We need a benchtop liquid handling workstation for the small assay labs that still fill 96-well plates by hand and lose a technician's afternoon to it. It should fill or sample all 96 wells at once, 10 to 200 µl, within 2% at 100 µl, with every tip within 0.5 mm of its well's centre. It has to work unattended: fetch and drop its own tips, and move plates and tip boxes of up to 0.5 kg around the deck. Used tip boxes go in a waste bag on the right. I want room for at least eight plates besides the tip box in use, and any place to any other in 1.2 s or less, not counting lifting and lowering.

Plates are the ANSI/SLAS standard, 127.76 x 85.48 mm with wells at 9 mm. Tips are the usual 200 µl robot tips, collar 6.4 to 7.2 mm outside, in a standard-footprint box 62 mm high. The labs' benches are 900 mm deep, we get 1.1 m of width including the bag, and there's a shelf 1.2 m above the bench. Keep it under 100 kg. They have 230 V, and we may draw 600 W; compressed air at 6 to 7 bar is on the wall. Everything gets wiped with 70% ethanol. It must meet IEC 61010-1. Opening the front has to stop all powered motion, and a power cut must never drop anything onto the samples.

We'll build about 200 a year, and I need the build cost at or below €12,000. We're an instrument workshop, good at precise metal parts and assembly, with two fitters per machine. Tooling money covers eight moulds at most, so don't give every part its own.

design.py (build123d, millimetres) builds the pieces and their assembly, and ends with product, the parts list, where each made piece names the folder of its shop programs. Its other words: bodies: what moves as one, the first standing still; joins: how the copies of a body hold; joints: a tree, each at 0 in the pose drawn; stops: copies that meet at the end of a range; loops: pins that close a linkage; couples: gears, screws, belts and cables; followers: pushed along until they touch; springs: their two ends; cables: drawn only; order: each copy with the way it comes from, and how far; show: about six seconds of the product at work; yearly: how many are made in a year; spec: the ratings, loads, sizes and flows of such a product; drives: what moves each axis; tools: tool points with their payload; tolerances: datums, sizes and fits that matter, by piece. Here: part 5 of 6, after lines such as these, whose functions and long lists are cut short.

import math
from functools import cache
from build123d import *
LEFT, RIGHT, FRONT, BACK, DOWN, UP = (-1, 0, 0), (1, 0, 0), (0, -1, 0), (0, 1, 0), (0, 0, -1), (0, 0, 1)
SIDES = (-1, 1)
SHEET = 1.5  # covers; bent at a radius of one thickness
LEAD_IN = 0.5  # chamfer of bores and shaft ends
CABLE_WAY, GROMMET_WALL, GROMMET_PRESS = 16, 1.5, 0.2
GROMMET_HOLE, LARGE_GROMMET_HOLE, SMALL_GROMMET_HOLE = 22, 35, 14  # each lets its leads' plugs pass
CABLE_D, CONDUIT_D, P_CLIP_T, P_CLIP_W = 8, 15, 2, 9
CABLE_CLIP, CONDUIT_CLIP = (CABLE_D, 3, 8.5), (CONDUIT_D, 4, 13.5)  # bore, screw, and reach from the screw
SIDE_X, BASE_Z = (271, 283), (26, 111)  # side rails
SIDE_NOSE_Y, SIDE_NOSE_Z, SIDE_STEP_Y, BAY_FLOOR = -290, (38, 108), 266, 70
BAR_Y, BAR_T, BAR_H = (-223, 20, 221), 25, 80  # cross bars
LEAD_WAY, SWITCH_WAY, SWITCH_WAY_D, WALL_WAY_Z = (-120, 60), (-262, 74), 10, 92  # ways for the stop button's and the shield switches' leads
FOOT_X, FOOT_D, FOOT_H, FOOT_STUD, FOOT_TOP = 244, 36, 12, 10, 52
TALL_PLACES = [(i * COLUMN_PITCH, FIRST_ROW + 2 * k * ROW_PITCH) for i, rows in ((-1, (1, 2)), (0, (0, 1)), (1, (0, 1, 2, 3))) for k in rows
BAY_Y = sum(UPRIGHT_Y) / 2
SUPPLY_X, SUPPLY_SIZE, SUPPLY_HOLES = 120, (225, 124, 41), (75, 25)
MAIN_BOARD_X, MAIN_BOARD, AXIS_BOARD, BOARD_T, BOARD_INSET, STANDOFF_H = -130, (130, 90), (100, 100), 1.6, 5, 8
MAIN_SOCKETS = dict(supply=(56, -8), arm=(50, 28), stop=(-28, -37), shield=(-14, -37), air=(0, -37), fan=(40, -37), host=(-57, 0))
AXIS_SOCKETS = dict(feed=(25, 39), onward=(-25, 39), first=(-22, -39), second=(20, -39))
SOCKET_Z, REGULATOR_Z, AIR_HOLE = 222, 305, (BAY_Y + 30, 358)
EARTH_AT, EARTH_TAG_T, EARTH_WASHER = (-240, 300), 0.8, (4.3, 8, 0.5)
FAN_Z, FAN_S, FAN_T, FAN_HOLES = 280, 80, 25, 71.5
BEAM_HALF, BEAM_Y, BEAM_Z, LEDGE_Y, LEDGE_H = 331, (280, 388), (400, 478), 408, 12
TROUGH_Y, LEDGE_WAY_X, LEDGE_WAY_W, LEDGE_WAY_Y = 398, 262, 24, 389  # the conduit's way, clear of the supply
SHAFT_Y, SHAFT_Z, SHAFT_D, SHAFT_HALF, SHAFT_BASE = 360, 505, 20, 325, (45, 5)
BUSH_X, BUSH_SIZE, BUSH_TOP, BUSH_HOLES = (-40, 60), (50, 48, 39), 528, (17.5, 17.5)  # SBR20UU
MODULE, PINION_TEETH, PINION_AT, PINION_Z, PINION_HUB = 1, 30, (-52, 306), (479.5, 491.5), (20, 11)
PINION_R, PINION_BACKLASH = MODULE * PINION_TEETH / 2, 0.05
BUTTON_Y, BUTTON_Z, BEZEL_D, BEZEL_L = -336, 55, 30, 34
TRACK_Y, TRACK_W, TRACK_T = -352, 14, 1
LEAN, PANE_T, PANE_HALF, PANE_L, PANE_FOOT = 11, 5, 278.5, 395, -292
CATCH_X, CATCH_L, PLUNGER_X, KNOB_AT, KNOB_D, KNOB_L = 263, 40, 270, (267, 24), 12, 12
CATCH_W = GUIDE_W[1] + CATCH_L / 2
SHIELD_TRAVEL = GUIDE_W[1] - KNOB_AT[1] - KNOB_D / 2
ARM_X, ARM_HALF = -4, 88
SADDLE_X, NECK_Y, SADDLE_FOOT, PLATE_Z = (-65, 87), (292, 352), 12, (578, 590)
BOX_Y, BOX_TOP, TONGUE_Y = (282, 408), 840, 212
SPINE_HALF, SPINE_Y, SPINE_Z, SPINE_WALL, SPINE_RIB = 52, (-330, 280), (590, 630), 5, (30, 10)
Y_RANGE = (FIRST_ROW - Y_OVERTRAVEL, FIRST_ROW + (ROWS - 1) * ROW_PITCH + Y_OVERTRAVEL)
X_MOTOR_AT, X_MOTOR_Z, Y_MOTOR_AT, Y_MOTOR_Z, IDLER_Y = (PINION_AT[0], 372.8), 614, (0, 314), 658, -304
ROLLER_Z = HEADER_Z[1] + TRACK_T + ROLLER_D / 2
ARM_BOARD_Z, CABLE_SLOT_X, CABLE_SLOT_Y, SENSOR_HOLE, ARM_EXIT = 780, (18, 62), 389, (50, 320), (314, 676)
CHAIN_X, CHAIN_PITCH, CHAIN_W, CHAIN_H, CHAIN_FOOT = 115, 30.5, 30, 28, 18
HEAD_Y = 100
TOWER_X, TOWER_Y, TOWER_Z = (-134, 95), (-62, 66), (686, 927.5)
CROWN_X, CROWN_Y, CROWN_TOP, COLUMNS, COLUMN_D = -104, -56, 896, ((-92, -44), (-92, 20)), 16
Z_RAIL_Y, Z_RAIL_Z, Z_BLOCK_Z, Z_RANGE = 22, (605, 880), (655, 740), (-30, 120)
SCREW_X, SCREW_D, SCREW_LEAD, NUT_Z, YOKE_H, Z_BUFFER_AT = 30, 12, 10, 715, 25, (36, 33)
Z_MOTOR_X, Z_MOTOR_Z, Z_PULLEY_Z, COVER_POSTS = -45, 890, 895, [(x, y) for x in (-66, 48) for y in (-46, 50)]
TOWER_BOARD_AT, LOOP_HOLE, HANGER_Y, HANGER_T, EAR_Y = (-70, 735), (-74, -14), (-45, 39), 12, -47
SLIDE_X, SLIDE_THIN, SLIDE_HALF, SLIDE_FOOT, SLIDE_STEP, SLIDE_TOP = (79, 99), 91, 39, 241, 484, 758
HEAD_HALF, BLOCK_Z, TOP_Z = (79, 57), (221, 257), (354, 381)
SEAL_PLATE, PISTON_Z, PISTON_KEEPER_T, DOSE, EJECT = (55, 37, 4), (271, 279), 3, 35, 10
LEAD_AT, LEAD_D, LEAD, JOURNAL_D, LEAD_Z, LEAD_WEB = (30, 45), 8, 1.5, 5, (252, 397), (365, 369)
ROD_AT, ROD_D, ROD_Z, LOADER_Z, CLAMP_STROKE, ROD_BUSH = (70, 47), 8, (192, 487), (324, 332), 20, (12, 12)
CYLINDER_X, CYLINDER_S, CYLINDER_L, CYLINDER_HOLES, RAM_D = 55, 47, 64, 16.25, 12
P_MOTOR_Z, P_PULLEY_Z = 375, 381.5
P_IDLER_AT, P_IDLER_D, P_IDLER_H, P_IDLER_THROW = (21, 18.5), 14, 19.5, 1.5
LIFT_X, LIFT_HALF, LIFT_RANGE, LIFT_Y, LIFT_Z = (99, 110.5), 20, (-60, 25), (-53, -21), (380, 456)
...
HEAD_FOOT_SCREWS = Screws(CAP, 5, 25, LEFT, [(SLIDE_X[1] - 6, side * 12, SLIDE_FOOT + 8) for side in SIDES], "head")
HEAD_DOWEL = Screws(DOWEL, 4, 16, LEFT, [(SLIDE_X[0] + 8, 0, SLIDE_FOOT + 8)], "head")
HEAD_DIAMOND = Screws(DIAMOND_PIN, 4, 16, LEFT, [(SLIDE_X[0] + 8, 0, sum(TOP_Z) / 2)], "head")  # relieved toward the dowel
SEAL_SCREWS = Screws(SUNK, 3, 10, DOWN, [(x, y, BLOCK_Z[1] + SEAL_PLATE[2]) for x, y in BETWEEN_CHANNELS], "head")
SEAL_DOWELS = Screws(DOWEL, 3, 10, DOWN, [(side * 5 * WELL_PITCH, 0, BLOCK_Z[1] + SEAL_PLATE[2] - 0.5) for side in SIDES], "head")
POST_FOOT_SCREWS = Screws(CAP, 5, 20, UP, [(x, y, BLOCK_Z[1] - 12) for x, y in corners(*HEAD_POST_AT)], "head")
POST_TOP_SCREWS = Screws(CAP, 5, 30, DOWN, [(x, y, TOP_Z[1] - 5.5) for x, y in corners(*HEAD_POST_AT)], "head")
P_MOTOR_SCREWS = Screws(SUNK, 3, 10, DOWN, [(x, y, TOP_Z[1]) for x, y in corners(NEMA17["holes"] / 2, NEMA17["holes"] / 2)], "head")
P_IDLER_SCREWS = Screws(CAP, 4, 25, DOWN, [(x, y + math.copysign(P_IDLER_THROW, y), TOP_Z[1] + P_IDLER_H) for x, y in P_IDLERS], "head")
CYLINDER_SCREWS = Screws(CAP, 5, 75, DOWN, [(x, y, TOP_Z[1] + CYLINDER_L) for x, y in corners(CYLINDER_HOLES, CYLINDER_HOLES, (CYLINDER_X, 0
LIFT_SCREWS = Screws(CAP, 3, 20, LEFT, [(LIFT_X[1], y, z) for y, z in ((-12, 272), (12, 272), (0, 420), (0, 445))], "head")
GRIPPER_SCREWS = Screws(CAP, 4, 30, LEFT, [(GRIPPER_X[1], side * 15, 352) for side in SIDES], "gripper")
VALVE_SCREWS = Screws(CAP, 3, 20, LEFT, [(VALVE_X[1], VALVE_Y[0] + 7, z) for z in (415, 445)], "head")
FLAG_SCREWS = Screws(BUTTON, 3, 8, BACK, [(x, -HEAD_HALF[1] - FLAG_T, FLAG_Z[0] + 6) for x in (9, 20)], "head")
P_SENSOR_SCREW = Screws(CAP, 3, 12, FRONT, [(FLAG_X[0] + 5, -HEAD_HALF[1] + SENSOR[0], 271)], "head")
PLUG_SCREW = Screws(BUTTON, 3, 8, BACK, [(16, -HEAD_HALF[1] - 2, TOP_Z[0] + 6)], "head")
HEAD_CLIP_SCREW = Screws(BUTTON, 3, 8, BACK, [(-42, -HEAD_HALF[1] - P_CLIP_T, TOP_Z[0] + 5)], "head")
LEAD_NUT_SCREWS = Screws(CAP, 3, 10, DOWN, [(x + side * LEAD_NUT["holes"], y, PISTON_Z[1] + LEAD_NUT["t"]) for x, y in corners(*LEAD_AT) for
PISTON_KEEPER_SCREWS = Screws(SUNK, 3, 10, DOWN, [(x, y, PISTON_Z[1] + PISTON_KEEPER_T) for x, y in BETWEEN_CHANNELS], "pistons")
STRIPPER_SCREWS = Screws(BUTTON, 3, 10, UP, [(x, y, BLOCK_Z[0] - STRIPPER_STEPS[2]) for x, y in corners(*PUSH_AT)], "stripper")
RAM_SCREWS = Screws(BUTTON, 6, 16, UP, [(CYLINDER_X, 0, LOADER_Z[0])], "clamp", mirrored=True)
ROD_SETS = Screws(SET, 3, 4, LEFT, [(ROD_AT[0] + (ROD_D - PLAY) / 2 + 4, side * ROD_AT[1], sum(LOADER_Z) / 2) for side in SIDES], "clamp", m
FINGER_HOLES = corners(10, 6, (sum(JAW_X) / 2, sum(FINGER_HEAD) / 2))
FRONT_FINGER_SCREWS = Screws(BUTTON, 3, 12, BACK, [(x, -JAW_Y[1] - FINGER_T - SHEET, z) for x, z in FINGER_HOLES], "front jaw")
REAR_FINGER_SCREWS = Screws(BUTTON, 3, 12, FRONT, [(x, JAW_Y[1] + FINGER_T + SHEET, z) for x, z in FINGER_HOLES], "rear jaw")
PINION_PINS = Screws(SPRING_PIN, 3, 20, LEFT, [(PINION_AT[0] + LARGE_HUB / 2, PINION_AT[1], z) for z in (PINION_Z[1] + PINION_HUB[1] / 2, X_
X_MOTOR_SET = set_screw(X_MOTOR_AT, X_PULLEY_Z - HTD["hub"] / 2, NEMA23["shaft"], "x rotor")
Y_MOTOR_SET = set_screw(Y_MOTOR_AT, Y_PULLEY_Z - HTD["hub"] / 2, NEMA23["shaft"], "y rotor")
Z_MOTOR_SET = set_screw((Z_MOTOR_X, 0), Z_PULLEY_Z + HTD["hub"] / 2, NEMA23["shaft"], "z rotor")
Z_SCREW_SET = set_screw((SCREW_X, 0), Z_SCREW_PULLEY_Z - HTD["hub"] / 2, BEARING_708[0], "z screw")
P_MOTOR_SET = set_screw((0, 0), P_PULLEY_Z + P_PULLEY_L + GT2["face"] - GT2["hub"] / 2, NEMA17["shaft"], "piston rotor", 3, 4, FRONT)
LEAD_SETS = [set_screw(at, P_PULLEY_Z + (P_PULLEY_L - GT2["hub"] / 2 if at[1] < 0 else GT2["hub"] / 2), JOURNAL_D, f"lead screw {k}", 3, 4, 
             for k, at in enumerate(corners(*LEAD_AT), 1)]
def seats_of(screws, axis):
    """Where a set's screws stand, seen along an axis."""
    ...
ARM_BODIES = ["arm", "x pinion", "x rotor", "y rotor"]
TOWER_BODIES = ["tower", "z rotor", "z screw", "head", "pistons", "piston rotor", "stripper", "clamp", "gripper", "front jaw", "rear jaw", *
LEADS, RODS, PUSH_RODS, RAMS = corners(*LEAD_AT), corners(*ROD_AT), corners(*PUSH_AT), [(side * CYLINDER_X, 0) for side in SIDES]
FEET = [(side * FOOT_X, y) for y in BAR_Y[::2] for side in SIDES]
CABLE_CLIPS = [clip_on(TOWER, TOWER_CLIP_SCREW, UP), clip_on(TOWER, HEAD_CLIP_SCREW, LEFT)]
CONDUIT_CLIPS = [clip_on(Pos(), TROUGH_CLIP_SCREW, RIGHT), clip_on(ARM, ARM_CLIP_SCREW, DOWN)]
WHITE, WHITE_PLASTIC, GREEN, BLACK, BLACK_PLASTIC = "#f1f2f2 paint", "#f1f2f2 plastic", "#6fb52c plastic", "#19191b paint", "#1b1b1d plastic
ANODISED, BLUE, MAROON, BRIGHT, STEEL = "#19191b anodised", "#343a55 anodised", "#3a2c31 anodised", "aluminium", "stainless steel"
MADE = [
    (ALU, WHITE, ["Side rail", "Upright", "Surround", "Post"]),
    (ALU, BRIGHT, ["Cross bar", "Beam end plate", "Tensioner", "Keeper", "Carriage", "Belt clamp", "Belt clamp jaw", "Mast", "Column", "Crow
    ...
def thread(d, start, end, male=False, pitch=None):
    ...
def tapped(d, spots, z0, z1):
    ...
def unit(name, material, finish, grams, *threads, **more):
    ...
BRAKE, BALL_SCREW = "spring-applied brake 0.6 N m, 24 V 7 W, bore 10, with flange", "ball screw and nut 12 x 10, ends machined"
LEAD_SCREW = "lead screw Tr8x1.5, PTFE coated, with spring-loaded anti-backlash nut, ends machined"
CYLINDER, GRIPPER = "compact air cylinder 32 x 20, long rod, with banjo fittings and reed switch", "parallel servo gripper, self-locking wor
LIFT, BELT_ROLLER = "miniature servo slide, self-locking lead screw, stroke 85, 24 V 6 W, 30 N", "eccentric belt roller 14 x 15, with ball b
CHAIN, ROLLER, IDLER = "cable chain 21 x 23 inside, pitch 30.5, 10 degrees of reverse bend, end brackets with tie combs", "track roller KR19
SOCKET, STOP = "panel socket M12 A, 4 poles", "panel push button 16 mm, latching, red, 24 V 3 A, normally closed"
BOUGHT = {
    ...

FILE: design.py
    "Ball nut": unit(BALL_SCREW, "bearing steel", "steel", 140, thread(SCREW_D, (0, 0, NUT_Z - BALL_NUT["t"]), (0, 0, NUT_Z + YOKE_H), pitch=SCREW_LEAD)),
    "Lead screw": unit(LEAD_SCREW, "stainless steel", STEEL, 42, thread(LEAD_D, (0, 0, BLOCK_Z[1] + 1), (0, 0, LEAD_SHOULDER), True, LEAD), thread(6, (0, 0, LEAD_LOCK_Z - 1), (0, 0, TOP_Z[1] - LEAD_IN), True, 0.75)),
    "Lead nut": unit(LEAD_SCREW, "acetal (POM)", BLACK_PLASTIC, 4, thread(LEAD_D, (0, 0, PISTON_Z[0]), (0, 0, PISTON_Z[0] + LEAD_NUT["length"]), pitch=LEAD)),
    "Air cylinder": unit(CYLINDER, "aluminium", "#5a5a60 paint", 270), "Ram": unit(CYLINDER, "stainless steel", STEEL, 85, thread(6, (0, 0, LOADER_Z[1] - TOP_Z[1]), (0, 0, LOADER_Z[1] - TOP_Z[1] + 12))),
    "Valve": unit("pneumatic solenoid valve 5/3, exhaust centre, two coils, M5, 24 V 1 W, with fittings and exhaust throttles", "aluminium", "#c9b4b4 paint", 95),
    "Gripper lift": unit(LIFT, "aluminium", "#c9b4b4 paint", 230),
    "Lift carriage": unit(LIFT, "aluminium", MAROON, 35, *(thread(GRIPPER_SCREWS.d, (GRIPPER_X[0], y, z), (GRIPPER_X[0] - 8, y, z)) for y, z in seats_of(GRIPPER_SCREWS, "X"))),
    "Gripper": unit(GRIPPER, "aluminium", "#a98f92 paint", 380), "Grip pinion": unit(GRIPPER, "steel", "steel", 4),
    **{name: unit(GRIPPER, "aluminium", MAROON, 40, *(thread(3, (x, side * JAW_Y[1], z), (x, side * JAW_Y[0], z)) for x, z in FINGER_HOLES)) for name, side in zip(("Front jaw", "Rear jaw"), SIDES)},
    "Finger pad": unit("self-adhesive rubber pad 18 x 20 x 3, 60 Shore A", "rubber EPDM", "black rubber", 1.2),
    "Chain link": unit(CHAIN, "PA6", BLACK_PLASTIC, 7), "Rear chain end": unit(CHAIN, "PA6", BLACK_PLASTIC, 7), "Front chain end": unit(CHAIN, "PA6", BLACK_PLASTIC, 7),
    "Power supply": unit("enclosed power supply 24 V 600 W, 25 A, 225 x 124 x 41", "aluminium", BRIGHT, 980, *tapped(4, corners(*SUPPLY_HOLES), 0, 5)),
    "Mains inlet": unit("mains inlet module C14 with two-pole switch and fuse T8A, 250 V 10 A", "PA6", BLACK_PLASTIC, 30),
    "Mains plug": unit("IEC C13 cord connector, 10 A, 3 cores", "PVC", BLACK_PLASTIC, 35),
    **{name: unit(f"nylon push-in grommet, hole {hole}, bore {hole - 2 * GROMMET_WALL:g}", "PA6", BLACK_PLASTIC, grams)
       for name, hole, grams in (("Grommet", GROMMET_HOLE, 0.9), ("Large grommet", LARGE_GROMMET_HOLE, 1.6), ("Small grommet", SMALL_GROMMET_HOLE, 0.5))},
    "Cable seal": unit("slit rubber cable entry insert 24 x 19 x 12, bore 15", "rubber EPDM", "black rubber", 4),
    "Cable clip": unit("nylon P-clip for cable 8, hole 3.4", "PA6", BLACK_PLASTIC, 0.5), "Conduit clip": unit("nylon P-clip for conduit 15, hole 4.5", "PA6", BLACK_PLASTIC, 1),
    "Earth washer": unit("serrated lock washer DIN 6798 A 4.3", "spring steel", "zinc steel", 0.2),
    "Earth terminal": unit("crimp ring terminal M4, 0.5-1.5 mm2", "copper", "tin", 1),
    "Data socket": unit(SOCKET, "brass", "nickel", 18, thread(16, (0, 0, 0), (0, 0, -15), True, 1.5), thread(12, (0, 0, 4), (0, 0, -5), pitch=1)),
    "Data socket nut": unit(SOCKET + ", its nut", "brass", "nickel", 3, thread(16, (0, 0, 0), (0, 0, 3), pitch=1.5)),
    "Data plug": unit("cable plug M12 A, 4 poles, straight", "PA6", BLACK_PLASTIC, 20, thread(12, (0, 0, 4), (0, 0, -5), True, 1)),
    "Air regulator": unit("filter regulator with gauge and pressure switch, 0.5 to 8 bar, push-in 6 mm in and 4 mm out", "aluminium", BLACK, 210, *tapped(4, [(side * 12, 0) for side in SIDES], 0, 9)),
    "Fan": unit("axial fan 80 x 80 x 25, 24 V 2.4 W, 64 m3/h", "PBT", BLACK_PLASTIC, 75),
    "Stop button": unit(STOP, "PC", "#d8232a plastic", 14, thread(16, (0, 0, 0), (0, 0, -14), True, 1)),
    "Stop button nut": unit("panel nut M16 x 1", "brass", "nickel", 3, thread(16, (0, 0, 0), (0, 0, 3), pitch=1)),
    "Shield switch": unit("reed switch M6, normally open, 24 V 0.5 A", "PA6", BLACK_PLASTIC, 3, thread(6, (0, 0, 0), (0, 0, -22), male=True)),
    "Home sensor": unit("flat inductive sensor 8 x 8 x 26, 4 mm on all metals, 24 V, NPN", "PBT", BLACK_PLASTIC, 4),
    "Head socket": unit("connector 24 poles, keyed, 5 A, with mounting lug", "PA6", WHITE_PLASTIC, 5),
}
PIECES = {name: {"folder": name.lower().replace(" ", "_"), "material": material, "finish": finish} for material, finish, names in MADE for name in names}
PIECES["Foot"]["threads"] = [thread(FOOT_STUD, (0, 0, FOOT_H + 4), (0, 0, FOOT_TOP), male=True)]
PIECES["Cross bar"]["threads"] = tapped(FOOT_STUD, FEET[:2], BASE_Z[1] - BAR_H, BASE_Z[1] - BAR_H + 28)


def one(*names):
    return [f"{name}-1" for name in names]


def some(name, *numbers):
    return [f"{name}-{k}" for k in numbers]


def every(name, count):
    return some(name, *range(1, count + 1))


CHANNEL_COUNT, LINK_COUNT = len(CHANNELS), len(CHAIN_PINS)
BODIES = {
    "frame": [],
    "shield": [*one("Shield", "Shield handle"), *every("Magnet", 2), *every("Shield knob", 2)],

    "arm": [*one("Saddle", "Arm plate", "X motor", "Y motor", "X belt", "Y belt", "Spine", "Nose block", "Roller stud", "Roller nut", "Keeper", "Tensioner", "Idler core", "Nose cap", "Rear box", "Rear box back", "Chain shelf",
                 "Rear chain end", "Axis board", "Motor mount"), "Conduit clip-2", *every("Ball bush", 2), *every("X buffer", 2), *every("Y buffer", 2), *every("Pinion bearing outer", 2), *every("Long spacer", 4),
            *every("Y rail", 2), *every("Home sensor", 2), *some("Clinch nut M3", 3, 4), *some("Clinch nut M4", 2, 3), *some("Standoff", 5, 6, 7, 8), *some("Grommet", 1, 2), *some("Cover post", 5, 6)],
    "x pinion": [*one("Pinion", "Pinion shaft", "Pinion clip", "Large pulley"), *every("Pinion bearing inner", 2)],
    "x rotor": ["X rotor-1", "Small pulley-1"], "y rotor": ["Y rotor-1", "Small pulley-2"], "idler": one("Idler"), "nose roller": one("Nose roller"),
    "tower": [*one("Carriage", "Belt clamp", "Belt clamp jaw", "Skirt hanger", "Mast", "Crown", "Retainer", "Foot bearing outer", "Z motor", "Brake", "Z belt", "Tower hood", "Tower skirt", "Tower back", "Duct",
                   "Front chain end", "Z buffer", "Top buffer", "Large grommet"), *every("Y block", 4), *every("Column", 2), *every("Z rail", 2), *every("Thrust bearing outer", 2), *every("Cover post", 4),
              "Axis board-2", "Cable clip-1", "Home sensor-3", *some("Standoff", 9, 10, 11, 12), *some("Grommet", 3, 4), *some("Clinch nut M3", 5, 6, 7, 8, 9)],
    "z rotor": ["Z rotor-1", "Small pulley-3"],
    "z screw": [*one("Ball screw", "Lock nut", "Foot bearing inner", "Brake disc"), *every("Thrust bearing inner", 2), "Small pulley-4"],
    "head": [*one("Yoke", "Ball nut", "Slide", "Cylinder block", "Seal plate", "Top plate", "Piston motor", "Valve", "Gripper lift", "Sensor bracket", "Head socket"), "Home sensor-4", "Cable clip-2", *every("Z block", 4),
             *every("Nozzle", CHANNEL_COUNT), *every("Piston seal", CHANNEL_COUNT), *every("Lead bearing outer", 4), *every("Lead thrust bearing outer", 8), *every("Head post", 4), *every("Piston belt", 2), *every("Rod bush", 8),
             *every("Air cylinder", 2), *every("Eccentric", 2)],
    "pistons": [*one("Piston plate", "Piston keeper"), *every("Piston", CHANNEL_COUNT), *every("Lead nut", 4)],
    "piston rotor": one("Piston rotor", "Motor pulley"),
    **{f"lead screw {k}": [f"Lead screw-{k}", f"Screw pulley-{k}", f"Lead lock nut-{k}", f"Lead spacer-{k}", f"Lead bearing inner-{k}", *some("Lead thrust bearing inner", k, k + 4)] for k in range(1, 5)},
    **{f"belt roller {k}": [f"Belt roller-{k}"] for k in (1, 2)},
    "stripper": [*one("Stripper plate"), *every("Push rod", 4), *every("Stripper spring", 4)],
    "clamp": [*one("Loading plate"), *every("Clamp rod", 4), *every("Rod clip", 8), *every("Ram", 2)],
    "gripper": one("Lift carriage", "Gripper"), "grip pinion": one("Grip pinion"),
    "front jaw": one("Front jaw", "Finger", "Finger plate", "Finger pad"), "rear jaw": ["Rear jaw-1", "Finger-2", "Finger plate-2", "Finger pad-2"],
    **{f"link {k}": [f"Chain link-{k}"] for k in range(1, LINK_COUNT + 1)},
}
for screws in Screws.sets:
    BODIES[screws.body] += screws.copies


def joined(how, copies, others):
    """Each copy with its partner, or all with one."""
    others = [others] * len(copies) if isinstance(others, str) else others
    return [[a, b, how] for a, b in zip(copies, others)]


SUPPORT_COPIES = ["Low support-1", *every("Tall support", len(TALL_PLACES))]
JOINS = [
    *joined("press", SUPPORT_PINS.copies, [copy for copy in SUPPORT_COPIES for _ in SIDES]), *joined("rests", [*SUPPORT_COPIES, "Tip carrier-1"], "Deck plate-1"),
    *joined("press", CARRIER_PINS.copies, "Tip carrier-1"), *joined("press", POST_DOWELS.copies, some("Post", 1, 1, 2, 2)), *joined("press", UPRIGHT_DOWELS.copies, some("Upright", 1, 1, 2, 2)),
    *joined("press", MAST_DOWEL.copies, "Carriage-1"), *joined("press", CROWN_DOWELS.copies, "Mast-1"), *joined("press", SEAL_DOWELS.copies, "Cylinder block-1"),
    *joined("press", PINION_PINS.copies, "Pinion shaft-1"), *joined("press", PINION_PINS.copies, one("Pinion", "Large pulley")),
    *joined("press", BEAM_DOWELS.copies, every("Upright", 2)), *joined("press", PLATE_DOWELS.copies, "Saddle-1"), *joined("press", SPINE_DOWELS.copies, "Arm plate-1"),
    *joined("press", HEAD_DOWEL.copies + HEAD_DIAMOND.copies, one("Cylinder block", "Top plate")), *joined("press", IDLER_PIN.copies, "Tensioner-1"),
    *joined("press", every("Clinch nut M3", 9), one(*2 * ["Chassis"], *2 * ["Rear box back"], *5 * ["Duct"])),
    *joined("press", every("Clinch nut M4", 3), one("Chassis", "Rear box", "Rear box")),
    *joined("press", every("Standoff", 12), [copy for copy in one("Chassis", "Rear box back", "Tower back") for _ in range(4)]),
    *joined("press", [*every("Grommet", 4), "Large grommet-1"], one("Rear box", "Chain shelf", "Tower hood", "Duct", "Carriage")), *joined("press", every("Small grommet", 2), one("Chassis", "Rear wall")),
    *joined("glue", every("Foot trim", 2), every("Upright", 2)), *joined("glue", one("Left cheek trim", "Right cheek trim"), one("Left cheek", "Right cheek")),
    *joined("glue", one("Fascia trim", "Button bezel", "Nose track", "Cable seal"), one("Fascia", "Fascia", "Header", "Beam")),
    *joined("glue", every("Magnet", 2), "Shield-1"),
    *joined("glue", every("Finger pad", 2), every("Finger", 2)),
    ["Mains plug-1", "Mains inlet-1", "press"],  # held by its contacts and pulled by hand
    *joined("press", every("Lead bearing inner", 4), every("Lead screw", 4)),
    # The other bearings' inner rings are a light push fit on their journals, drawn size on size
    *joined("press", every("Pinion bearing outer", 2), "Saddle-1"), *joined("press", every("Pinion bearing inner", 2), "Pinion shaft-1"),
    ["Foot bearing outer-1", "Carriage-1", "press"], ["Foot bearing inner-1", "Ball screw-1", "press"],
    ["Brake disc-1", "Ball screw-1", "press"],  # a hub on the screw's flat, on which the disc floats
    *joined("press", every("Lead thrust bearing outer", 8), "Top plate-1"),
    *joined("press", every("Rod bush", 8), [copy for copy in one("Cylinder block", "Top plate") for _ in RODS]),
    *joined("press", every("Nozzle", CHANNEL_COUNT), "Cylinder block-1"),
]


def point(link, x, y, z):
    return [round(v, 3) for v in (link * Pos(x, y, z)).position]


def hinge(name, on, link, at, z, axis=UP):
    return {"name": name, "type": "hinge", "on": on, "moves": name, "at": point(link, *at, z), "axis": list(axis)}


def slide(name, on, moves, at, axis, travel, **more):
    return {"name": name, "type": "slide", "on": on, "moves": moves, "at": at, "axis": list(axis), "range": list(travel), **more}


CHAIN_BENDS = [lean - before for before, lean in zip([0, *(pin[2] for pin in CHAIN_PINS)], (pin[2] for pin in CHAIN_PINS))]
X_RANGE, Y_TRAVEL = [x - ARM_X for x in X_ENDS], [y - HEAD_Y for y in Y_RANGE]
UP_THE_POSTS = [0, -math.sin(math.radians(LEAN)), math.cos(math.radians(LEAN))]
JOINTS = [
    slide("x", "frame", "arm", point(ARM, 0, SHAFT_Y, SHAFT_Z), RIGHT, X_RANGE),
    slide("y", "arm", "tower", point(TOWER, 0, 0, SPINE_Z[1] + RAIL15["h"]), BACK, Y_TRAVEL),
    slide("z", "tower", "head", point(TOWER, SLIDE_X[0], 0, NUT_Z), UP, Z_RANGE),
    slide("pistons", "head", "pistons", point(TOWER, 0, 0, PISTON_Z[0]), UP, (-EJECT, DOSE)),
    slide("stripper", "head", "stripper", point(TOWER, 0, 0, BLOCK_Z[0]), UP, (-EJECT, 0)),
    slide("clamp", "head", "clamp", point(TOWER, 0, 0, LOADER_Z[0]), UP, (0, CLAMP_STROKE)),
    slide("lift", "head", "gripper", point(TOWER, LIFT_X[0] + 5, 0, sum(GRIPPER_Z) / 2), UP, LIFT_RANGE),
    slide("grip", "gripper", "front jaw", point(TOWER, sum(GRIPPER_X) / 2, -JAW_Y[0], GRIPPER_Z[0]), FRONT, JAW_RANGE),
    slide("rear jaw", "gripper", "rear jaw", point(TOWER, sum(GRIPPER_X) / 2, JAW_Y[0], GRIPPER_Z[0]), BACK, JAW_RANGE),
    slide("shield", "frame", "shield", point(SHIELD, 0, 0, 0), UP_THE_POSTS, (0, SHIELD_TRAVEL), holds_by=one("Ball plunger", "Shield")),
    hinge("x pinion", "arm", ARM, PINION_AT, BUSH_TOP), hinge("x rotor", "arm", ARM, X_MOTOR_AT, X_MOTOR_Z), hinge("y rotor", "arm", ARM, Y_MOTOR_AT, Y_MOTOR_Z),
    hinge("idler", "arm", ARM, (0, IDLER_Y), Y_BELT_Z), hinge("nose roller", "arm", ARM, (0, TRACK_Y), ROLLER_Z, BACK),
    hinge("z screw", "tower", TOWER, (SCREW_X, 0), CROWN_TOP), hinge("z rotor", "tower", TOWER, (Z_MOTOR_X, 0), Z_MOTOR_Z), hinge("piston rotor", "head", TOWER, (0, 0), P_MOTOR_Z),
    hinge("grip pinion", "gripper", TOWER, (sum(GRIPPER_X) / 2, 0), GRIPPER_Z[0] + 15),
    *(hinge(f"lead screw {k}", "head", TOWER, at, LEAD_WEB[0]) for k, at in enumerate(LEADS, 1)),
    *(hinge(f"belt roller {k}", "head", TOWER, at, TOP_Z[1] + P_IDLER_H / 2) for k, at in enumerate(P_IDLERS, 1)),
    *({**hinge(f"link {k}", f"link {k - 1}" if k > 1 else "arm", ARM, (CHAIN_X, y), z, RIGHT), "range": [-10 - bend, 45 - bend], "limp": True} for k, ((y, z, _), bend) in enumerate(zip(CHAIN_PINS, CHAIN_BENDS), 1)),
]
STOPS = [{"joint": joint, "at": at, "between": list(between)} for joint, at, *between in [
    ("x", X_RANGE[0], "X buffer-1", "Beam end plate-2"), ("x", X_RANGE[1], "X buffer-2", "Beam end plate-1"),
    ("y", Y_TRAVEL[0], "Y block-2", "Y buffer-1"), ("y", Y_TRAVEL[1], "Y block-4", "Y buffer-2"), ("z", Z_RANGE[0], "Yoke-1", "Z buffer-1"), ("z", Z_RANGE[1], "Yoke-1", "Top buffer-1"),
    ("pistons", -EJECT, "Piston plate-1", "Seal plate-1"), ("pistons", DOSE, "Piston plate-1", "Head post-1"), ("stripper", 0, "Stripper plate-1", "Cylinder block-1"),
    ("clamp", 0, "Ram-1", "Air cylinder-1"), ("clamp", CLAMP_STROKE, "Ram-1", "Air cylinder-1"), *(("lift", at, "Lift carriage-1", "Gripper lift-1") for at in LIFT_RANGE),
    *((joint, at, jaw, "Gripper-1") for joint, jaw in (("grip", "Front jaw-1"), ("rear jaw", "Rear jaw-1")) for at in JAW_RANGE),
    ("shield", 0, "Shield-1", "Fascia-1"), ("shield", SHIELD_TRAVEL, "Shield knob-1", "Shield catch-1")]]
COUPLES = [
    {"follows": "x pinion", "drive": "x", "ratio": math.degrees(1 / PINION_R), "between": one("Pinion", "Rack")},
    {"follows": "x rotor", "drive": "x pinion", "ratio": LARGE_TEETH / SMALL_TEETH, "between": one("Small pulley", "Large pulley"), "belt": "X belt-1"},
    {"follows": "nose roller", "drive": "x", "between": one("Nose roller", "Nose track"), "friction": True},
    {"follows": "y rotor", "drive": "y", "ratio": 360 / (SMALL_TEETH * HTD["pitch"]), "between": ["Small pulley-2", "Belt clamp-1"], "belt": "Y belt-1"},
    {"follows": "idler", "drive": "y rotor", "ratio": 1, "between": ["Idler-1", "Small pulley-2"], "belt": "Y belt-1"},
    {"follows": "z screw", "drive": "z", "ratio": -360 / SCREW_LEAD, "between": one("Ball screw", "Ball nut"), "unit": True},
    {"follows": "z rotor", "drive": "z screw", "ratio": 1, "between": some("Small pulley", 3, 4), "belt": "Z belt-1"},
    *({"follows": f"lead screw {k}", "drive": "pistons", "ratio": -360 / LEAD, "between": [f"Lead screw-{k}", f"Lead nut-{k}"], "unit": True} for k in range(1, 5)),
    *({"follows": "piston rotor", "drive": f"lead screw {k}", "ratio": LARGE_TEETH / SMALL_TEETH, "between": ["Motor pulley-1", f"Screw pulley-{k}"], "belt": f"Piston belt-{(k + 1) // 2}"} for k in range(1, 5)),
    *({"follows": f"belt roller {k}", "drive": "piston rotor", "between": [f"Belt roller-{k}", "Motor pulley-1"], "belt": f"Piston belt-{k}", "crossed": True} for k in (1, 2)),
    {"follows": "grip pinion", "drive": "grip", "ratio": -math.degrees(2 / GRIP_PINION_D), "between": one("Grip pinion", "Front jaw"), "unit": True},
    {"follows": "rear jaw", "drive": "grip pinion", "ratio": -math.radians(GRIP_PINION_D / 2), "between": one("Rear jaw", "Grip pinion"), "unit": True},
]
# Rated: a third of the motor's holding torque at speed, through its gearing; peak: all of it. Cylinders at 6 and 7 bar. Lift and gripper lock themselves.
DRIVES = [{"joint": joint, "by": one(fixed, moving), "rated": rated, "peak": peak, "speed": speed, "brake": joint in ("z", "lift", "grip")} for joint, fixed, moving, rated, peak, speed in [
    ("x", "X motor", "X rotor", 76, 228, 500), ("y", "Y motor", "Y rotor", 40, 119, 400), ("z", "Z motor", "Z rotor", 215, 640, 150),
    ("pistons", "Piston motor", "Piston rotor", 360, 1080, 15), ("clamp", "Air cylinder", "Ram", 830, 970, 20),
    ("lift", "Gripper lift", "Lift carriage", 30, 60, 40), ("grip", "Gripper", "Grip pinion", 40, 40, 30)]]


def lead(d, finish, *legs):
    """A cable through legs, each a body and points in the coordinates of its link."""
    links = {**dict.fromkeys(ARM_BODIES, ARM), **dict.fromkeys(TOWER_BODIES, TOWER), **{f"link {k}": ARM for k in range(1, LINK_COUNT + 1)}}
    stops = [(body, Vector(*point(links.get(body, Pos()), *p))) for body, *points in legs for p in points]
    runs = [b - a for (_, a), (_, b) in zip(stops, stops[1:])]
    ways = [run.normalized() for run in (runs[0], *(a + b for a, b in zip(runs, runs[1:])), runs[-1])]
    return {"d": d, "finish": finish, "through": [[body, list(at), [round(v, 3) for v in way]] for (body, at), way in zip(stops, ways)]}


def main_socket(name, rise):
    """The plug on a socket of the main board, and a point above it."""
    x, y = MAIN_SOCKETS[name]
    return [(MAIN_BOARD_X + x, BAY_Y + y, BAY_FLOOR + STANDOFF_H + BOARD_T + h) for h in (PLUG_H, PLUG_H + rise)]


def axis_socket(link, name, rise, shift=0):
    (x, z), (x0, y0, z0) = AXIS_SOCKETS[name], (0, BOX_Y[1], ARM_BOARD_Z) if link == "arm" else (TOWER_BOARD_AT[0], TOWER_Y[1], TOWER_BOARD_AT[1])
    return [(x0 + x + shift, y0 - STANDOFF_H - BOARD_T - h, z0 + z) for h in (PLUG_H, PLUG_H + rise)]


def through_chain(x):
    return [(f"link {k}", (x, y - CHAIN_PITCH / 2 * math.sin(math.radians(lean)), z + CHAIN_PITCH / 2 * math.cos(math.radians(lean)))) for k, (y, z, lean) in enumerate(CHAIN_PINS, 1)]


def through_clip(place, size, link):
    """Two points on the axis of a P-clip, against its x, in its link's coordinates."""
    return [point(link.inverse() * place, -side * P_CLIP_W, size[2], size[0] / 2 + 1 - P_CLIP_T) for side in SIDES]


def through_conduit(shift=0):
    """The legs from the ledge, round the rolling loop in the trough, to the arm; shift: off the conduit's axis in y."""
    x, y = LEDGE_WAY_X, TROUGH_Y
    fixed = [(x, y, BEAM_Z[0]), (x, y, 414), (x - 13, y, 446), (x - 45, y, 459), (120, y, 442), (40, y - 1, 429), *through_clip(CONDUIT_CLIPS[0], CONDUIT_CLIP, Pos()), (-50, y, 428.5), (-135, y, 432), (-188, y, 484)]
    moving = [(-130, y, 532), (-10, y, 532), (27, y, 546), *through_clip(CONDUIT_CLIPS[1], CONDUIT_CLIP, ARM)]
    return [(body, *((u, v + shift, w) for u, v, w in points)) for body, points in (("frame", fixed), ("arm", moving))]


def valve_port(z):
    return [(sum(VALVE_X) / 2, VALVE_Y[1] + out, z) for out in (9, 18)]


def under_the_deck(x, drop=0):
    """drop: how far the lead runs under the others."""
    return [*((x, y + side * 14, LEAD_WAY[1] - drop) for y in BAR_Y for side in SIDES), (x, 249 + drop, 80 - drop), (x, 262, WALL_WAY_Z - drop), (x, 275, WALL_WAY_Z - drop)]


def from_shield_switch(side):
    """Down through the cheek, and in through post and side rail."""
    right = [point(SHIELD, PLUNGER_X, 25.3, CATCH_W), point(SHIELD, PLUNGER_X + 1, 30, CATCH_W), (278, -332, 475), (286, -337.5, 471), (296, -339, 462), (308, -346, 440), (312, -330, 300), (312, -290, 130),
             (307, -265, 80), (296, *SWITCH_WAY), (262, *SWITCH_WAY)]
    return [(side * x, y, z) for x, y, z in right]


PLUG_H, JACKET, AIR_TUBE = 9, "black rubber", "#9cc4e4 plastic"
INLET_BACK, TERMINALS = -SIDE_X[1] + 24, (SUPPLY_X - SUPPLY_SIZE[0] / 2 + 8, BAY_FLOOR + SHEET + SUPPLY_SIZE[2] / 2)
EARTH_TAG = (EARTH_AT[0] + 18, EARTH_AT[1], BAY_FLOOR + SHEET + 2.2)
HEAD_PLUG = (3, -62.5, 341)
# Electrics
#   Mains 120 or 230 V: cord, fused inlet with switch, supply; earth to its own screw on the chassis, under a serrated washer, and on to the supply.
#   24 V, 25 A from the supply to the main board, which splits it:
#     motor rail 24 V, 10 A fuse, through relays K1 and K2 in series; each has its own shield switch (right K1, left K2) and its own timer, fed from the
#       logic rail, and the stop button lies in series with both switches. The controller reads both switches and the button, won't start when the
#       switches disagree, and brakes all axes when one opens; 0.3 s later the timer drops its relay, which
#       cuts all drivers, lets the Z brake fall in and centres the valve, which vents both sides of the cylinders; lift and gripper stay where they are.
#       150 ohms charge the rail before the relays close, and the controller reads the point between them, so that it finds a welded contact;
#     logic rail 24 V, 2 A fuse, stays on: fan 0.1 A, sensors, and on each board 5 V 0.5 A (encoders) and 3.3 V (controller).
#   Both rails and the RS-485 bus go by the trough cable to the arm's axis board, and by the chain cable on to the tower's, which is the same board;
#     its switch gives it the other address and ends the bus, and its onward socket stays empty.
#   Each channel has resettable fuses for its thin leads: 1.1 A for brake, valve, lift and gripper, 0.2 A for its sensors.
#   Arm board: first channel X motor 2.8 A, its encoder and home sensor; second channel Y motor 2.8 A, its encoder and home sensor.
#   Tower board: first channel Z motor 2.8 A, its encoder, home sensor and brake 0.3 A; second channel, by the hanging loop and the head socket,
#     piston motor 1.5 A, its encoder and home sensor, the valve's two coils 0.05 A, the cylinder's reed switch, and on the bus lift 0.25 A and gripper 0.4 A.
#   The computer's lead ends at the M12 socket (RS-485). Air at 7 bar: hose, regulator, trough, chain, loop, valve, both cylinders;
#     the regulator's pressure switch reports to the main board.
#   In the trough, cable and air tube run in one corrugated conduit, clipped at both ends. P-clips hold both ends of the hanging loop;
#     the air tube runs beside it, its ties left out
CABLES = [
    lead(7, JACKET, ("frame", (-339, BAY_Y, 106.5), (-350, BAY_Y, 106), (-384, 342, 70), (-392, 372, 14), (-392, 420, 3.5), (-392, 470, 3.5))),
    lead(6, JACKET, ("frame", (-327, BAY_Y, SOCKET_Z), (-340, BAY_Y, SOCKET_Z - 1), (-374, 350, 170), (-378, 385, 40), (-378, 430, 3), (-378, 470, 3))),
    *(lead(2.5, colour, ("frame", (INLET_BACK, y, 134), (INLET_BACK + 12, y, 134), (-170, y + 40, 132), (-10, y + 42, 122), (TERMINALS[0], y + 42, TERMINALS[1] + 10), (TERMINALS[0], y + 42, TERMINALS[1])))
      for colour, y in (("#7a4a26 plastic", BAY_Y + 5), ("#2b5fb4 plastic", BAY_Y - 5))),
    lead(2.5, "#9bbb2f plastic", ("frame", (INLET_BACK, BAY_Y, 106), (INLET_BACK + 12, BAY_Y, 106), (-208, 322, 92), (-204, 305, 78), (EARTH_TAG[0] + 8, *EARTH_TAG[1:]), EARTH_TAG)),
    lead(2.5, "#9bbb2f plastic", ("frame", EARTH_TAG, (EARTH_TAG[0] + 8, *EARTH_TAG[1:]), (-202, 296, 100), (-150, 345, 142), (-10, 365, 122), (TERMINALS[0], 365, TERMINALS[1] + 10), (TERMINALS[0], 365, TERMINALS[1]))),
    *(lead(3.5, colour, ("frame", (TERMINALS[0], y - 25, TERMINALS[1]), (TERMINALS[0], y - 25, TERMINALS[1] + 12), (-25, y - 10, 124), *[(x, at + y - 330, z) for x, at, z in main_socket("supply", 12)[::-1]]))
      for colour, y in (("#c0281e plastic", 332.5), (JACKET, 327.5))),
    lead(4, JACKET, ("frame", (-268, BAY_Y, SOCKET_Z), (-256, BAY_Y, SOCKET_Z), (-205, 325, 175), *main_socket("host", 20)[::-1])),
    lead(2.5, JACKET, ("frame", (262, 298, FAN_Z - 30), (262, 290, FAN_Z - 36), (230, 284, 180), (0, 286, 140), *main_socket("fan", 18)[::-1])),
    lead(3, JACKET, ("frame", (0, BUTTON_Y + 26, BUTTON_Z), (0, BUTTON_Y + 42, BUTTON_Z), (-70, -272, 58), *under_the_deck(LEAD_WAY[0] - 2), (-150, 290, 112), *main_socket("stop", 12)[::-1])),
    lead(2.5, JACKET, ("frame", *from_shield_switch(1), (-80, -262, 66), *under_the_deck(LEAD_WAY[0] + 2), (-138, 290, 112), *main_socket("shield", 12)[::-1])),
    lead(2.5, JACKET, ("frame", *from_shield_switch(-1), (-150, -262, 62), *under_the_deck(LEAD_WAY[0], 3), (-144, 290, 112), *[(x - 3, y, z) for x, y, z in main_socket("shield", 12)[::-1]])),  # on the same plug
    lead(2.5, JACKET, ("frame", (-294, BAY_Y + 27, REGULATOR_Z + 8), (-297, BAY_Y + 27, 338), (-291, AIR_HOLE[0], 354), (-275, AIR_HOLE[0], 355), (-225, 340, 280), (-140, 304, 135), *main_socket("air", 14)[::-1])),
    lead(CONDUIT_D, BLACK_PLASTIC, *through_conduit()),
    lead(CABLE_D, JACKET, ("frame", *main_socket("arm", 30), (0, 390, 250), (200, 399.5, 335), (254, 399.5, 368)), *through_conduit(1.5),
         ("arm", (40, 397, 620), (52, 375, 740), (45, 345, 800), *axis_socket("arm", "feed", 22)[::-1])),
    lead(CABLE_D, JACKET, ("arm", *axis_socket("arm", "onward", 22), (5, 325, 800), (50, 314, 730), (62, 314, 688), (88, 316, 677), (116, 290, 678), (118, 240, 690), (118, CHAIN_REAR_Y, 722), (118, CHAIN_REAR_Y, 742)),
         *through_chain(CHAIN_X + 3),
         ("tower", (118, -40, 795), (118, -42, 764), (97, -47, 742), (70, -50, 741), (15, -48, 742), (-28, -20, 760), *axis_socket("tower", "feed", 22)[::-1])),
    lead(6, JACKET, ("arm", *axis_socket("arm", "first", 16, 4), (-30, 356, 728), (-44, 352, 712), (-48, 358, 704))),
    lead(6, JACKET, ("arm", *axis_socket("arm", "second", 16, -4), (12, 345, 748), (4, 326, 742), (2, 322, 728))),
    lead(2.5, JACKET, ("arm", *axis_socket("arm", "first", 10, -6), (-12, 368, 715), (35, 350, 650), (*SENSOR_HOLE, 610), (*SENSOR_HOLE, 585), (*SENSOR_HOLE, 545), (*SENSOR_HOLE, 529), (53, 323, 524), (SADDLE_X[1] - SENSOR[2], 324, 524))),
    lead(2.5, JACKET, ("arm", *axis_socket("arm", "second", 10, 8), (40, 360, 715), (38, 310, 650), (37, 290, 638), (30, 270, 634), (0, 245, 632), (-16, 220, 633), (-16, 206, 634))),
    lead(6, JACKET, ("tower", *axis_socket("tower", "first", 10, 4), (-77, 25, 708), (-75, 10, 735), (-80, -2, 790), (-78, 0, 820), (-68, 0, 828))),
    lead(2.5, JACKET, ("tower", *axis_socket("tower", "first", 10), (-74, 28, 730), (-52, 37, 790), (-12, 38, 850), (3, 28, 871), (SCREW_X - 17, 17, 873))),
    lead(2.5, JACKET, ("tower", *axis_socket("tower", "first", 10, -6), (-108, 25, 715), (-108, -20, 770), (-40, -38, 790), (40, -38, 805), (52, -34, 822), (52, -34, 832))),
    lead(CABLE_D, JACKET, ("tower", *axis_socket("tower", "second", 16), (-68, -2, 700), (-75.5, -16, 678), (-76.5, -16, 657), (-90, -15, 641), (-103, -14, 632), *through_clip(CABLE_CLIPS[0], CABLE_CLIP, TOWER), (-106.5, -14, 585), (-116, -14, 530), (-125, -14, 470)),
         ("head", (-124, -30, 335), (-108, -56, 312), (-82, -63, 332), (-64, -62, 348), *through_clip(CABLE_CLIPS[1], CABLE_CLIP, TOWER), (-22, -62, 348), (-9, -62.5, 341.5), HEAD_PLUG)),
    lead(4, "#d98a2b plastic", ("head", (10, -62.5, 336), (2, -60, 327), (-8, -50, 339), (-6, -34, 344), (-6, -21.2, 344))),
    lead(2.5, JACKET, ("head", (14, -62.5, 336), (13, -62, 322), (9, -60, 298), (9, -54, 290), (9, -53, 284))),
    lead(3, JACKET, ("head", (29, -62.5, 343), (45, -64, 344), (84, -66, 362), (102, -66, 396), (104.5, -60, 402), (104.5, LIFT_Y[0], 402))),
    lead(3, JACKET, ("head", (LIFT_X[1], 12, 432), (120, 14, 432), (128, 40, 440), (126, 80, 420)), ("gripper", (123, 84, 374), (123, 68, 359), (123, GRIPPER_HALF, 358))),
    lead(2.5, JACKET, ("head", (29, -62.5, 345), (42, -64, 352), (54, -62, 392), (CYLINDER_X, -40, 418), (CYLINDER_X, -CYLINDER_S / 2, 420))),
    lead(2.5, JACKET, ("head", (29, -62.5, 339), (45, -67, 339), (88, -69, 362), (103, -66, 440), (104.5, -46, 467), (104.5, 0, 470), (104.5, VALVE_Y[0], 470))),
    lead(6, JACKET, ("frame", (-311, BAY_Y - 30, REGULATOR_Z), (-311, BAY_Y - 38, REGULATOR_Z), (-330, 284, 292), (-360, 312, 200), (-364, 380, 40), (-364, 430, 3), (-364, 470, 3))),
    lead(4, AIR_TUBE, ("frame", (-311, BAY_Y + 30, REGULATOR_Z), (-311, BAY_Y + 38, REGULATOR_Z + 2), (-311, BAY_Y + 42, 335), (-298, BAY_Y + 31, 358), (-275, AIR_HOLE[0], 360), (20, 388, 362), (230, 393, 366), (258, 393.5, 383)),
         *through_conduit(-4.5),
         ("arm", (42, 387, 615), (62, 335, 660), (78, 312, 671), (92, 311, 672), (110, 286, 674), (111, 240, 686), (111, CHAIN_REAR_Y, 720), (111, CHAIN_REAR_Y, 742)),
         *through_chain(CHAIN_X - 4),
         ("tower", (111, -40, 795), (111, -42, 752), (97, -47, 735), (70, -50, 734), (0, -48, 725), (-58, -20, 700), (-71, -11, 678), (-71, -10.5, 652), (-90, -4, 600), (-116, 4, 540), (-128, 14, 470)),
         ("head", (-126, 30, 345), (-112, 60, 328), (-80, 70, 370), (0, 78, 388), (70, 92, 410), (100, 90, 429), *valve_port(VALVE_PORTS[1])[::-1])),
    *(lead(4, AIR_TUBE, ("head", *valve_port(z), (88, 80, port + 4), (62, 66, port), (CYLINDER_X, 46, port), (CYLINDER_X, 32.5, port))) for z, port in zip(VALVE_PORTS[::2], (405, 437))),
    *(lead(4, AIR_TUBE, ("head", (CYLINDER_X - 4, 30, port), (CYLINDER_X - 16, 34, port), (0, 52, port), (-42, 56, port), (-CYLINDER_X, 43, port), (-CYLINDER_X, 32.5, port))) for port in (405, 437)),
]


def put(copies, way=None, travel=0, **more):
    copies = one(copies) if isinstance(copies, str) and copies[0] != "@" else [copies] if isinstance(copies, str) else copies
    return {"put": copies, **({"from": list(way), "travel": travel} if way else {}), **more}


def screw_in(*sets, more=4):
    """A step for each set of fasteners and each side that they come from."""
    steps = []
    for s in sets:
        ways = [tuple(round(v, 4) + 0 for v in Plane(place).z_dir) for place in s.places]
        steps += [put([copy for copy, w in zip(s.copies, ways) if w == way], way, s.length + more) for way in dict.fromkeys(ways)]
    return steps


def unit_of(name, steps, way=None, travel=0, **more):
    """A group that is built aside, and the step that brings it in."""
    return [{"group": name, "steps": steps}, put("@" + name, way, travel, **more)]


def from_both_sides(name, travel):
    return [put(some(name, 1), RIGHT, travel), put(some(name, 2), LEFT, travel)]


def rings(name, *numbers):
    return [f"{name} bearing {ring}-{k}" for k in numbers for ring in ("inner", "outer")]


BASE_ORDER = [
    put("Side rail"), put(every("Cross bar", len(BAR_Y)), LEFT, 30), put(["Side rail-2"], LEFT, 30), *screw_in(BAR_SCREWS),
    *(step for k in range(1, 5) for step in unit_of(f"foot {k}", [put([f"Foot-{k}"]), put([f"Foot nut-{k}"], UP, 35)], DOWN, 30)),
    put("Waste bracket", RIGHT, 30), *screw_in(WASTE_SCREWS),
    *from_both_sides("Upright", 30), *screw_in(UPRIGHT_DOWELS, UPRIGHT_SCREWS, more=6), *from_both_sides("Foot trim", 20),
    *unit_of("chassis", [put("Chassis"), put(every("Clinch nut M3", 2), RIGHT, 10), put("Clinch nut M4", DOWN, 10), put(every("Standoff", 4), DOWN, 12), put("Power supply", UP, 60), *screw_in(SUPPLY_SCREWS),
                         put("Main board", UP, 20), *screw_in(MAIN_BOARD_SCREWS), put("Earth terminal", UP, 10), put("Earth washer", UP, 10), *screw_in(EARTH_SCREW)], UP, 340),
    *screw_in(CHASSIS_SCREWS), put("Fan", LEFT, 30), *screw_in(FAN_SCREWS), put("Mains inlet", LEFT, 60), *screw_in(INLET_SCREWS), put("Mains plug", LEFT, 50),
    put("Data socket", LEFT, 50), put("Data socket nut", RIGHT, 20), put("Data plug", LEFT, 40), put("Small grommet", LEFT, 30), put("Air regulator", LEFT, 40), *screw_in(REGULATOR_SCREWS),

    put("Deck plate", UP, 20), *screw_in(DECK_SCREWS), put("Rear deck plate", UP, 20), *screw_in(STRIP_SCREWS),
    put("Surround", FRONT, 20), *screw_in(SURROUND_SCREWS), put("Rear wall", UP, 340), *screw_in(WALL_SCREWS, WALL_THUMB_SCREW), put(["Small grommet-2"], BACK, 10),
    *screw_in(BEAM_DOWELS), put("Beam", UP, 20), *screw_in(BEAM_SCREWS, more=75), put("X shaft", UP, 20), *screw_in(SHAFT_SCREWS), put("Rack", UP, 20), *screw_in(RACK_SCREWS),
    put("Cable seal", BACK, 25), put("Conduit clip", BACK, 25), *screw_in(TROUGH_CLIP_SCREW),
    *from_both_sides("Post", 30), *screw_in(POST_DOWELS, POST_SCREWS, POST_BLANKS, more=6),
    *unit_of("header", [put("Header"), put("Nose track", UP, 10), *screw_in(HEADER_BLANKS)], UP, 80), *screw_in(HEADER_SCREWS), put("Header cover", FRONT, 40), *screw_in(BROW_SCREWS),
    {"group": "button", "steps": [put("Button bezel"), put("Stop button", FRONT, 35), put("Stop button nut", BACK, 40)]},
    *unit_of("fascia", [put("Fascia"), put("Fascia trim", FRONT, 20), put("@button", FRONT, 50)], FRONT, 130), *screw_in(FASCIA_SCREWS),
    put(["Shield catch-1"], LEFT, 30), put(["Shield catch-2"], RIGHT, 30), *screw_in(CATCH_SCREWS), put(["Shield track-1"], LEFT, 30), put(["Shield track-2"], RIGHT, 30),
    *unit_of("left cheek", [put("Left cheek"), put("Left cheek trim", LEFT, 120)], LEFT, 60), *unit_of("right cheek", [put("Right cheek"), put("Right cheek trim", RIGHT, 120)], RIGHT, 60), *screw_in(CHEEK_SCREWS),
    *unit_of("shield", [put("Shield"), put(every("Magnet", 2), OUT_OF_PANE, 10)], UP_THE_POSTS, 520), put(every("Shield knob", 2), BEFORE_PANE, 20), *screw_in(KNOB_SCREWS),
    put("Shield handle", BEFORE_PANE, 20), *screw_in(HANDLE_SCREWS), put(every("Ball plunger", 4), BEFORE_PANE, 16), put(every("Shield switch", 2), OUT_OF_PANE, 20),
    *(step for k, copy in enumerate(SUPPORT_COPIES) for step in unit_of(f"support {k + 1}", [
        put([copy]), put(SUPPORT_PINS.copies[2 * k:2 * k + 2], DOWN, 12), put([f"Nest-{k + 1}"], UP, 10), put(NEST_SCREWS.copies[2 * k:2 * k + 2], UP, 16)], UP, 90)),
    *unit_of("tip carrier", [put("Tip carrier"), *screw_in(CARRIER_PINS), put(every("Carrier hook", 2), UP, 10), *screw_in(HOOK_SCREWS)], UP, 100),
]
# The endless belts go on slack, and are tightened by sliding their motors or turning their eccentrics.
ARM_ORDER = [
    put(["Ball bush-2"], RIGHT, 320), put(["Ball bush-1"], LEFT, 320),
    *from_both_sides("Beam end plate", 20), *screw_in(END_SCREWS), put(every("Hood block", 2), UP, 15), *screw_in(HOOD_BLOCK_SCREWS),
    *from_both_sides("End cap", 25), *screw_in(END_CAP_SCREWS), put(["Cover post-7"], LEFT, 12),
    *unit_of("saddle", [put("Saddle"), put(rings("Pinion", 1), DOWN, 10), put(rings("Pinion", 2), UP, 10), put("Pinion shaft", DOWN, 90), put("Pinion clip", LEFT, 15), put("Pinion", DOWN, 30), put(PINION_PINS.copies[:1], RIGHT, 25),
                        put(["X buffer-1"], LEFT, 25), put(["X buffer-2"], RIGHT, 25), put("Home sensor", DOWN, 10), *screw_in(X_SENSOR_SCREW, PLATE_DOWELS)], UP, 70),
    *screw_in(SADDLE_SCREWS, more=45), put("Beam apron", FRONT, 20), put("Beam cover", FRONT, 20), put("Beam hood", BACK, 60), *screw_in(APRON_SCREWS, COVER_SCREWS, HOOD_SCREWS, HOOD_TOP_SCREWS),
    put("Arm plate", UP, 40), *screw_in(PLATE_SCREWS, SPINE_DOWELS, more=10), put(["Conduit clip-2"], BACK, 25), *screw_in(ARM_CLIP_SCREW),
    *unit_of("spine", [put("Spine"), put("Nose block", FRONT, 20), *screw_in(NOSE_SCREWS, SPINE_BLANKS), put(one("Roller stud", "Nose roller"), FRONT, 25), put("Roller nut", BACK, 15), put(every("Y rail", 2), UP, 20), *screw_in(Y_RAIL_SCREWS, more=10)], UP, 90),
    *screw_in(SPINE_SCREWS), put("Keeper", BACK, 20), *screw_in(KEEPER_SCREWS), put(["Home sensor-2"], UP, 20), *screw_in(Y_SENSOR_SCREW),
    put("Large pulley", UP, 30), put(PINION_PINS.copies[1:], RIGHT, 25), put(every("Long spacer", 4), UP, 70),
    *unit_of("x motor", [put(one("X motor", "X rotor")), put("Small pulley", DOWN, 25), *screw_in(X_MOTOR_SET, more=8), put("Motor mount", DOWN, 30), *screw_in(X_MOTOR_SCREWS, more=75)], UP, 80),
    put("X belt", in_place="threaded"), *screw_in(MOUNT_SCREWS),
    *unit_of("y motor", [put(one("Y motor", "Y rotor")), put(["Small pulley-2"], DOWN, 25), *screw_in(Y_MOTOR_SET, more=8)], UP, 80), *screw_in(Y_MOTOR_SCREWS),
    *unit_of("tensioner", [put("Tensioner"), put(one("Idler", "Idler core"), BACK, 30), *screw_in(IDLER_PIN)], UP, 30), put("Y belt", in_place="threaded"), *screw_in(JACK_SCREW, TENSIONER_SCREWS),
]
TOWER_ORDER = [
    put("Belt clamp", UP, 30), put("Belt clamp jaw", path=[[-3, 0, 0], [0, 0, 30]]), *screw_in(CLAMP_JAW_SCREWS),
    put(some("Y block", 1, 2), path=[[0, 180, 0], [0, 0, 40]]), put(some("Y block", 3, 4), path=[[0, 117, 0], [0, 0, 40]]), put(every("Y buffer", 2), UP, 30),
    *unit_of("carriage", [put("Carriage"), put(rings("Foot", 1), UP, 10), put("Large grommet", UP, 10), put(every("Column", 2), UP, 10), put("Skirt hanger", DOWN, 10), put("Z buffer", UP, 15),
                          put("Cable clip", RIGHT, 10), *screw_in(COLUMN_FOOT_SCREWS, HANGER_SCREWS, TOWER_CLIP_SCREW)], UP, 70),
    *screw_in(CARRIAGE_SCREWS, CLAMP_SCREWS), put("Mast", RIGHT, 20), *screw_in(MAST_DOWEL, MAST_SCREWS, CROWN_DOWELS, more=10), put(every("Z rail", 2), RIGHT, 20), *screw_in(Z_RAIL_SCREWS, more=8),
    put(some("Z block", 1, 2), UP, 250), put(some("Z block", 3, 4), UP, 165), put(["Home sensor-3"], LEFT, 15), *screw_in(Z_SENSOR_SCREW),
    *unit_of("ball screw", [put(one("Ball screw", "Ball nut")), put("Yoke", UP, 215), *screw_in(BALL_NUT_SCREWS)], path=[[0, 0, 10], [-40, 0, 0], [0, 0, 220]]),
    *unit_of("crown", [put("Crown"), put("Top buffer", DOWN, 15), put(one("Z motor", "Z rotor"), DOWN, 40), *screw_in(Z_MOTOR_SCREWS), put(one("Brake", "Brake disc"), DOWN, 15), *screw_in(BRAKE_SCREWS),
                       put(every("Cover post", 4), UP, 12)], UP, 130),
    *screw_in(CROWN_SCREWS, COLUMN_TOP_SCREWS), put(rings("Thrust", 1), UP, 45), put(rings("Thrust", 2), UP, 40), put("Retainer", UP, 30), *screw_in(RETAINER_SCREWS), put("Lock nut", UP, 30),
    put(some("Small pulley", 3, 4), UP, 25), *screw_in(Z_MOTOR_SET, Z_SCREW_SET, more=8), put("Z belt", in_place="threaded"),
]
HEAD_ORDER = unit_of("head", [
    put("Cylinder block"), put(every("Nozzle", CHANNEL_COUNT), DOWN, 12), put(every("Rod bush", 4), UP, 15),
    put(every("Piston seal", CHANNEL_COUNT), UP, 5), *screw_in(SEAL_DOWELS), put("Seal plate", UP, 10), *screw_in(SEAL_SCREWS),
    put(every("Stripper spring", 4), UP, 30), put(every("Push rod", 4), UP, 55), put("Stripper plate", DOWN, 20), *screw_in(STRIPPER_SCREWS),
    put("Piston plate", UP, 20),
    *(step for k in range(1, 5) for step in unit_of(f"lead screw {k}", [put([f"Lead screw-{k}", f"Lead nut-{k}"]), put(rings("Lead", k), DOWN, 10)], UP, 35)), *screw_in(LEAD_NUT_SCREWS),
    put(every("Piston", CHANNEL_COUNT), UP, 70), put("Piston keeper", UP, 125), *screw_in(PISTON_KEEPER_SCREWS),
    put(every("Head post", 4), UP, 30), *screw_in(POST_FOOT_SCREWS, more=30),
    *unit_of("top plate", [put("Top plate"), put(some("Rod bush", 5, 6, 7, 8), UP, 15), *(put(rings("Lead thrust", k), DOWN, 15) for k in range(1, 5)), put(one("Piston motor", "Piston rotor"), DOWN, 55), *screw_in(P_MOTOR_SCREWS),
                           *(put([f"Air cylinder-{k}", f"Ram-{k}"], UP, 55) for k in (1, 2)), *screw_in(CYLINDER_SCREWS), put("Loading plate", DOWN, 20), *screw_in(RAM_SCREWS)], UP, 90),
    *screw_in(POST_TOP_SCREWS, more=10), put(every("Lead spacer", 4), UP, 35), *(put(rings("Lead thrust", k), UP, 32) for k in range(5, 9)), put(every("Lead lock nut", 4), UP, 25),
    put(every("Clamp rod", 4), UP, 210), put(some("Rod clip", 1, 2, 5, 6), FRONT, 20), put(some("Rod clip", 3, 4, 7, 8), BACK, 20), *screw_in(ROD_SETS),
    put("Motor pulley", UP, 25), put(every("Screw pulley", 4), UP, 20), *screw_in(P_MOTOR_SET, *LEAD_SETS, more=12),
    *(put([f"Eccentric-{k}", f"Belt roller-{k}"], UP, 25) for k in (1, 2)), put(every("Piston belt", 2), in_place="threaded"), *screw_in(P_IDLER_SCREWS),
    *unit_of("sensor bracket", [put("Sensor bracket"), put(["Home sensor-4"], BACK, 10), *screw_in(P_SENSOR_SCREW)], FRONT, 20), *screw_in(FLAG_SCREWS), put("Head socket", FRONT, 20),
    put(["Cable clip-2"], FRONT, 15), *screw_in(PLUG_SCREW, HEAD_CLIP_SCREW, HEAD_DOWEL, HEAD_DIAMOND),
    put("Slide", RIGHT, 20), *screw_in(HEAD_TOP_SCREWS, HEAD_FOOT_SCREWS, more=12), put("Valve", RIGHT, 20), put(one("Gripper lift", "Lift carriage"), RIGHT, 20), *screw_in(VALVE_SCREWS, LIFT_SCREWS),
    put(one("Gripper", "Grip pinion", "Front jaw", "Rear jaw"), RIGHT, 20), *screw_in(GRIPPER_SCREWS),
    put(["Finger-1"], FRONT, 15), put(["Finger plate-1"], FRONT, 15), put(["Finger-2"], BACK, 15), put(["Finger plate-2"], BACK, 15), *screw_in(FRONT_FINGER_SCREWS, REAR_FINGER_SCREWS),
    put(["Finger pad-1"], BACK, 10), put(["Finger pad-2"], FRONT, 10),
], RIGHT, 200)
COVER_ORDER = [
    *screw_in(SLIDE_SCREWS, YOKE_SCREWS, more=12), put("Tower skirt", path=[[0, -135, 0], [0, 0, 100]]), *screw_in(SKIRT_SCREWS, EAR_SCREW),
    *unit_of("tower back", [put("Tower back"), put(some("Standoff", 9, 10, 11, 12), BACK, 12), put(["Axis board-2"], FRONT, 15), *screw_in(TOWER_BOARD_SCREWS)], BACK, 50), *screw_in(TOWER_BACK_SCREWS),
    {"group": "duct", "steps": [put("Duct"), put(some("Clinch nut M3", 5, 6, 7), RIGHT, 10), put([*some("Clinch nut M3", 8, 9), "Grommet-4"], DOWN, 10)]},
    *unit_of("tower hood", [put("Tower hood"), put(["Grommet-3"], LEFT, 10), put("@duct", RIGHT, 15), *screw_in(DUCT_SCREWS)], UP, 260), *screw_in(TOWER_TOP_SCREWS),
    *unit_of("rear box", [put("Rear box"), put(some("Clinch nut M4", 2, 3), LEFT, 10), put("Grommet", RIGHT, 10), put("Chain shelf", RIGHT, 15), put(["Grommet-2"], DOWN, 10), *screw_in(SHELF_SCREWS)], UP, 160), *screw_in(BOX_SCREWS),
    *unit_of("rear box back", [put("Rear box back"), put(some("Clinch nut M3", 3, 4), DOWN, 10), put(some("Standoff", 5, 6, 7, 8), BACK, 12), put("Axis board", FRONT, 15), *screw_in(ARM_BOARD_SCREWS)], BACK, 40),
    *screw_in(BOX_BACK_SCREWS, BOX_TOP_SCREWS),
    *unit_of("chain", [put("Rear chain end"), *(put([link], in_place="opened") for link in [*every("Chain link", LINK_COUNT), "Front chain end-1"])], UP, 200), *screw_in(SHELF_END_SCREWS, DUCT_END_SCREWS),
    put(["Cover post-5"], LEFT, 12), put(["Cover post-6"], RIGHT, 12), put("Nose cap", UP, 70), *screw_in(NOSE_CAP_SCREWS), put("Trough wall", BACK, 20), put("Back cover", BACK, 20), *screw_in(TROUGH_SCREWS, BACK_SCREWS),
]
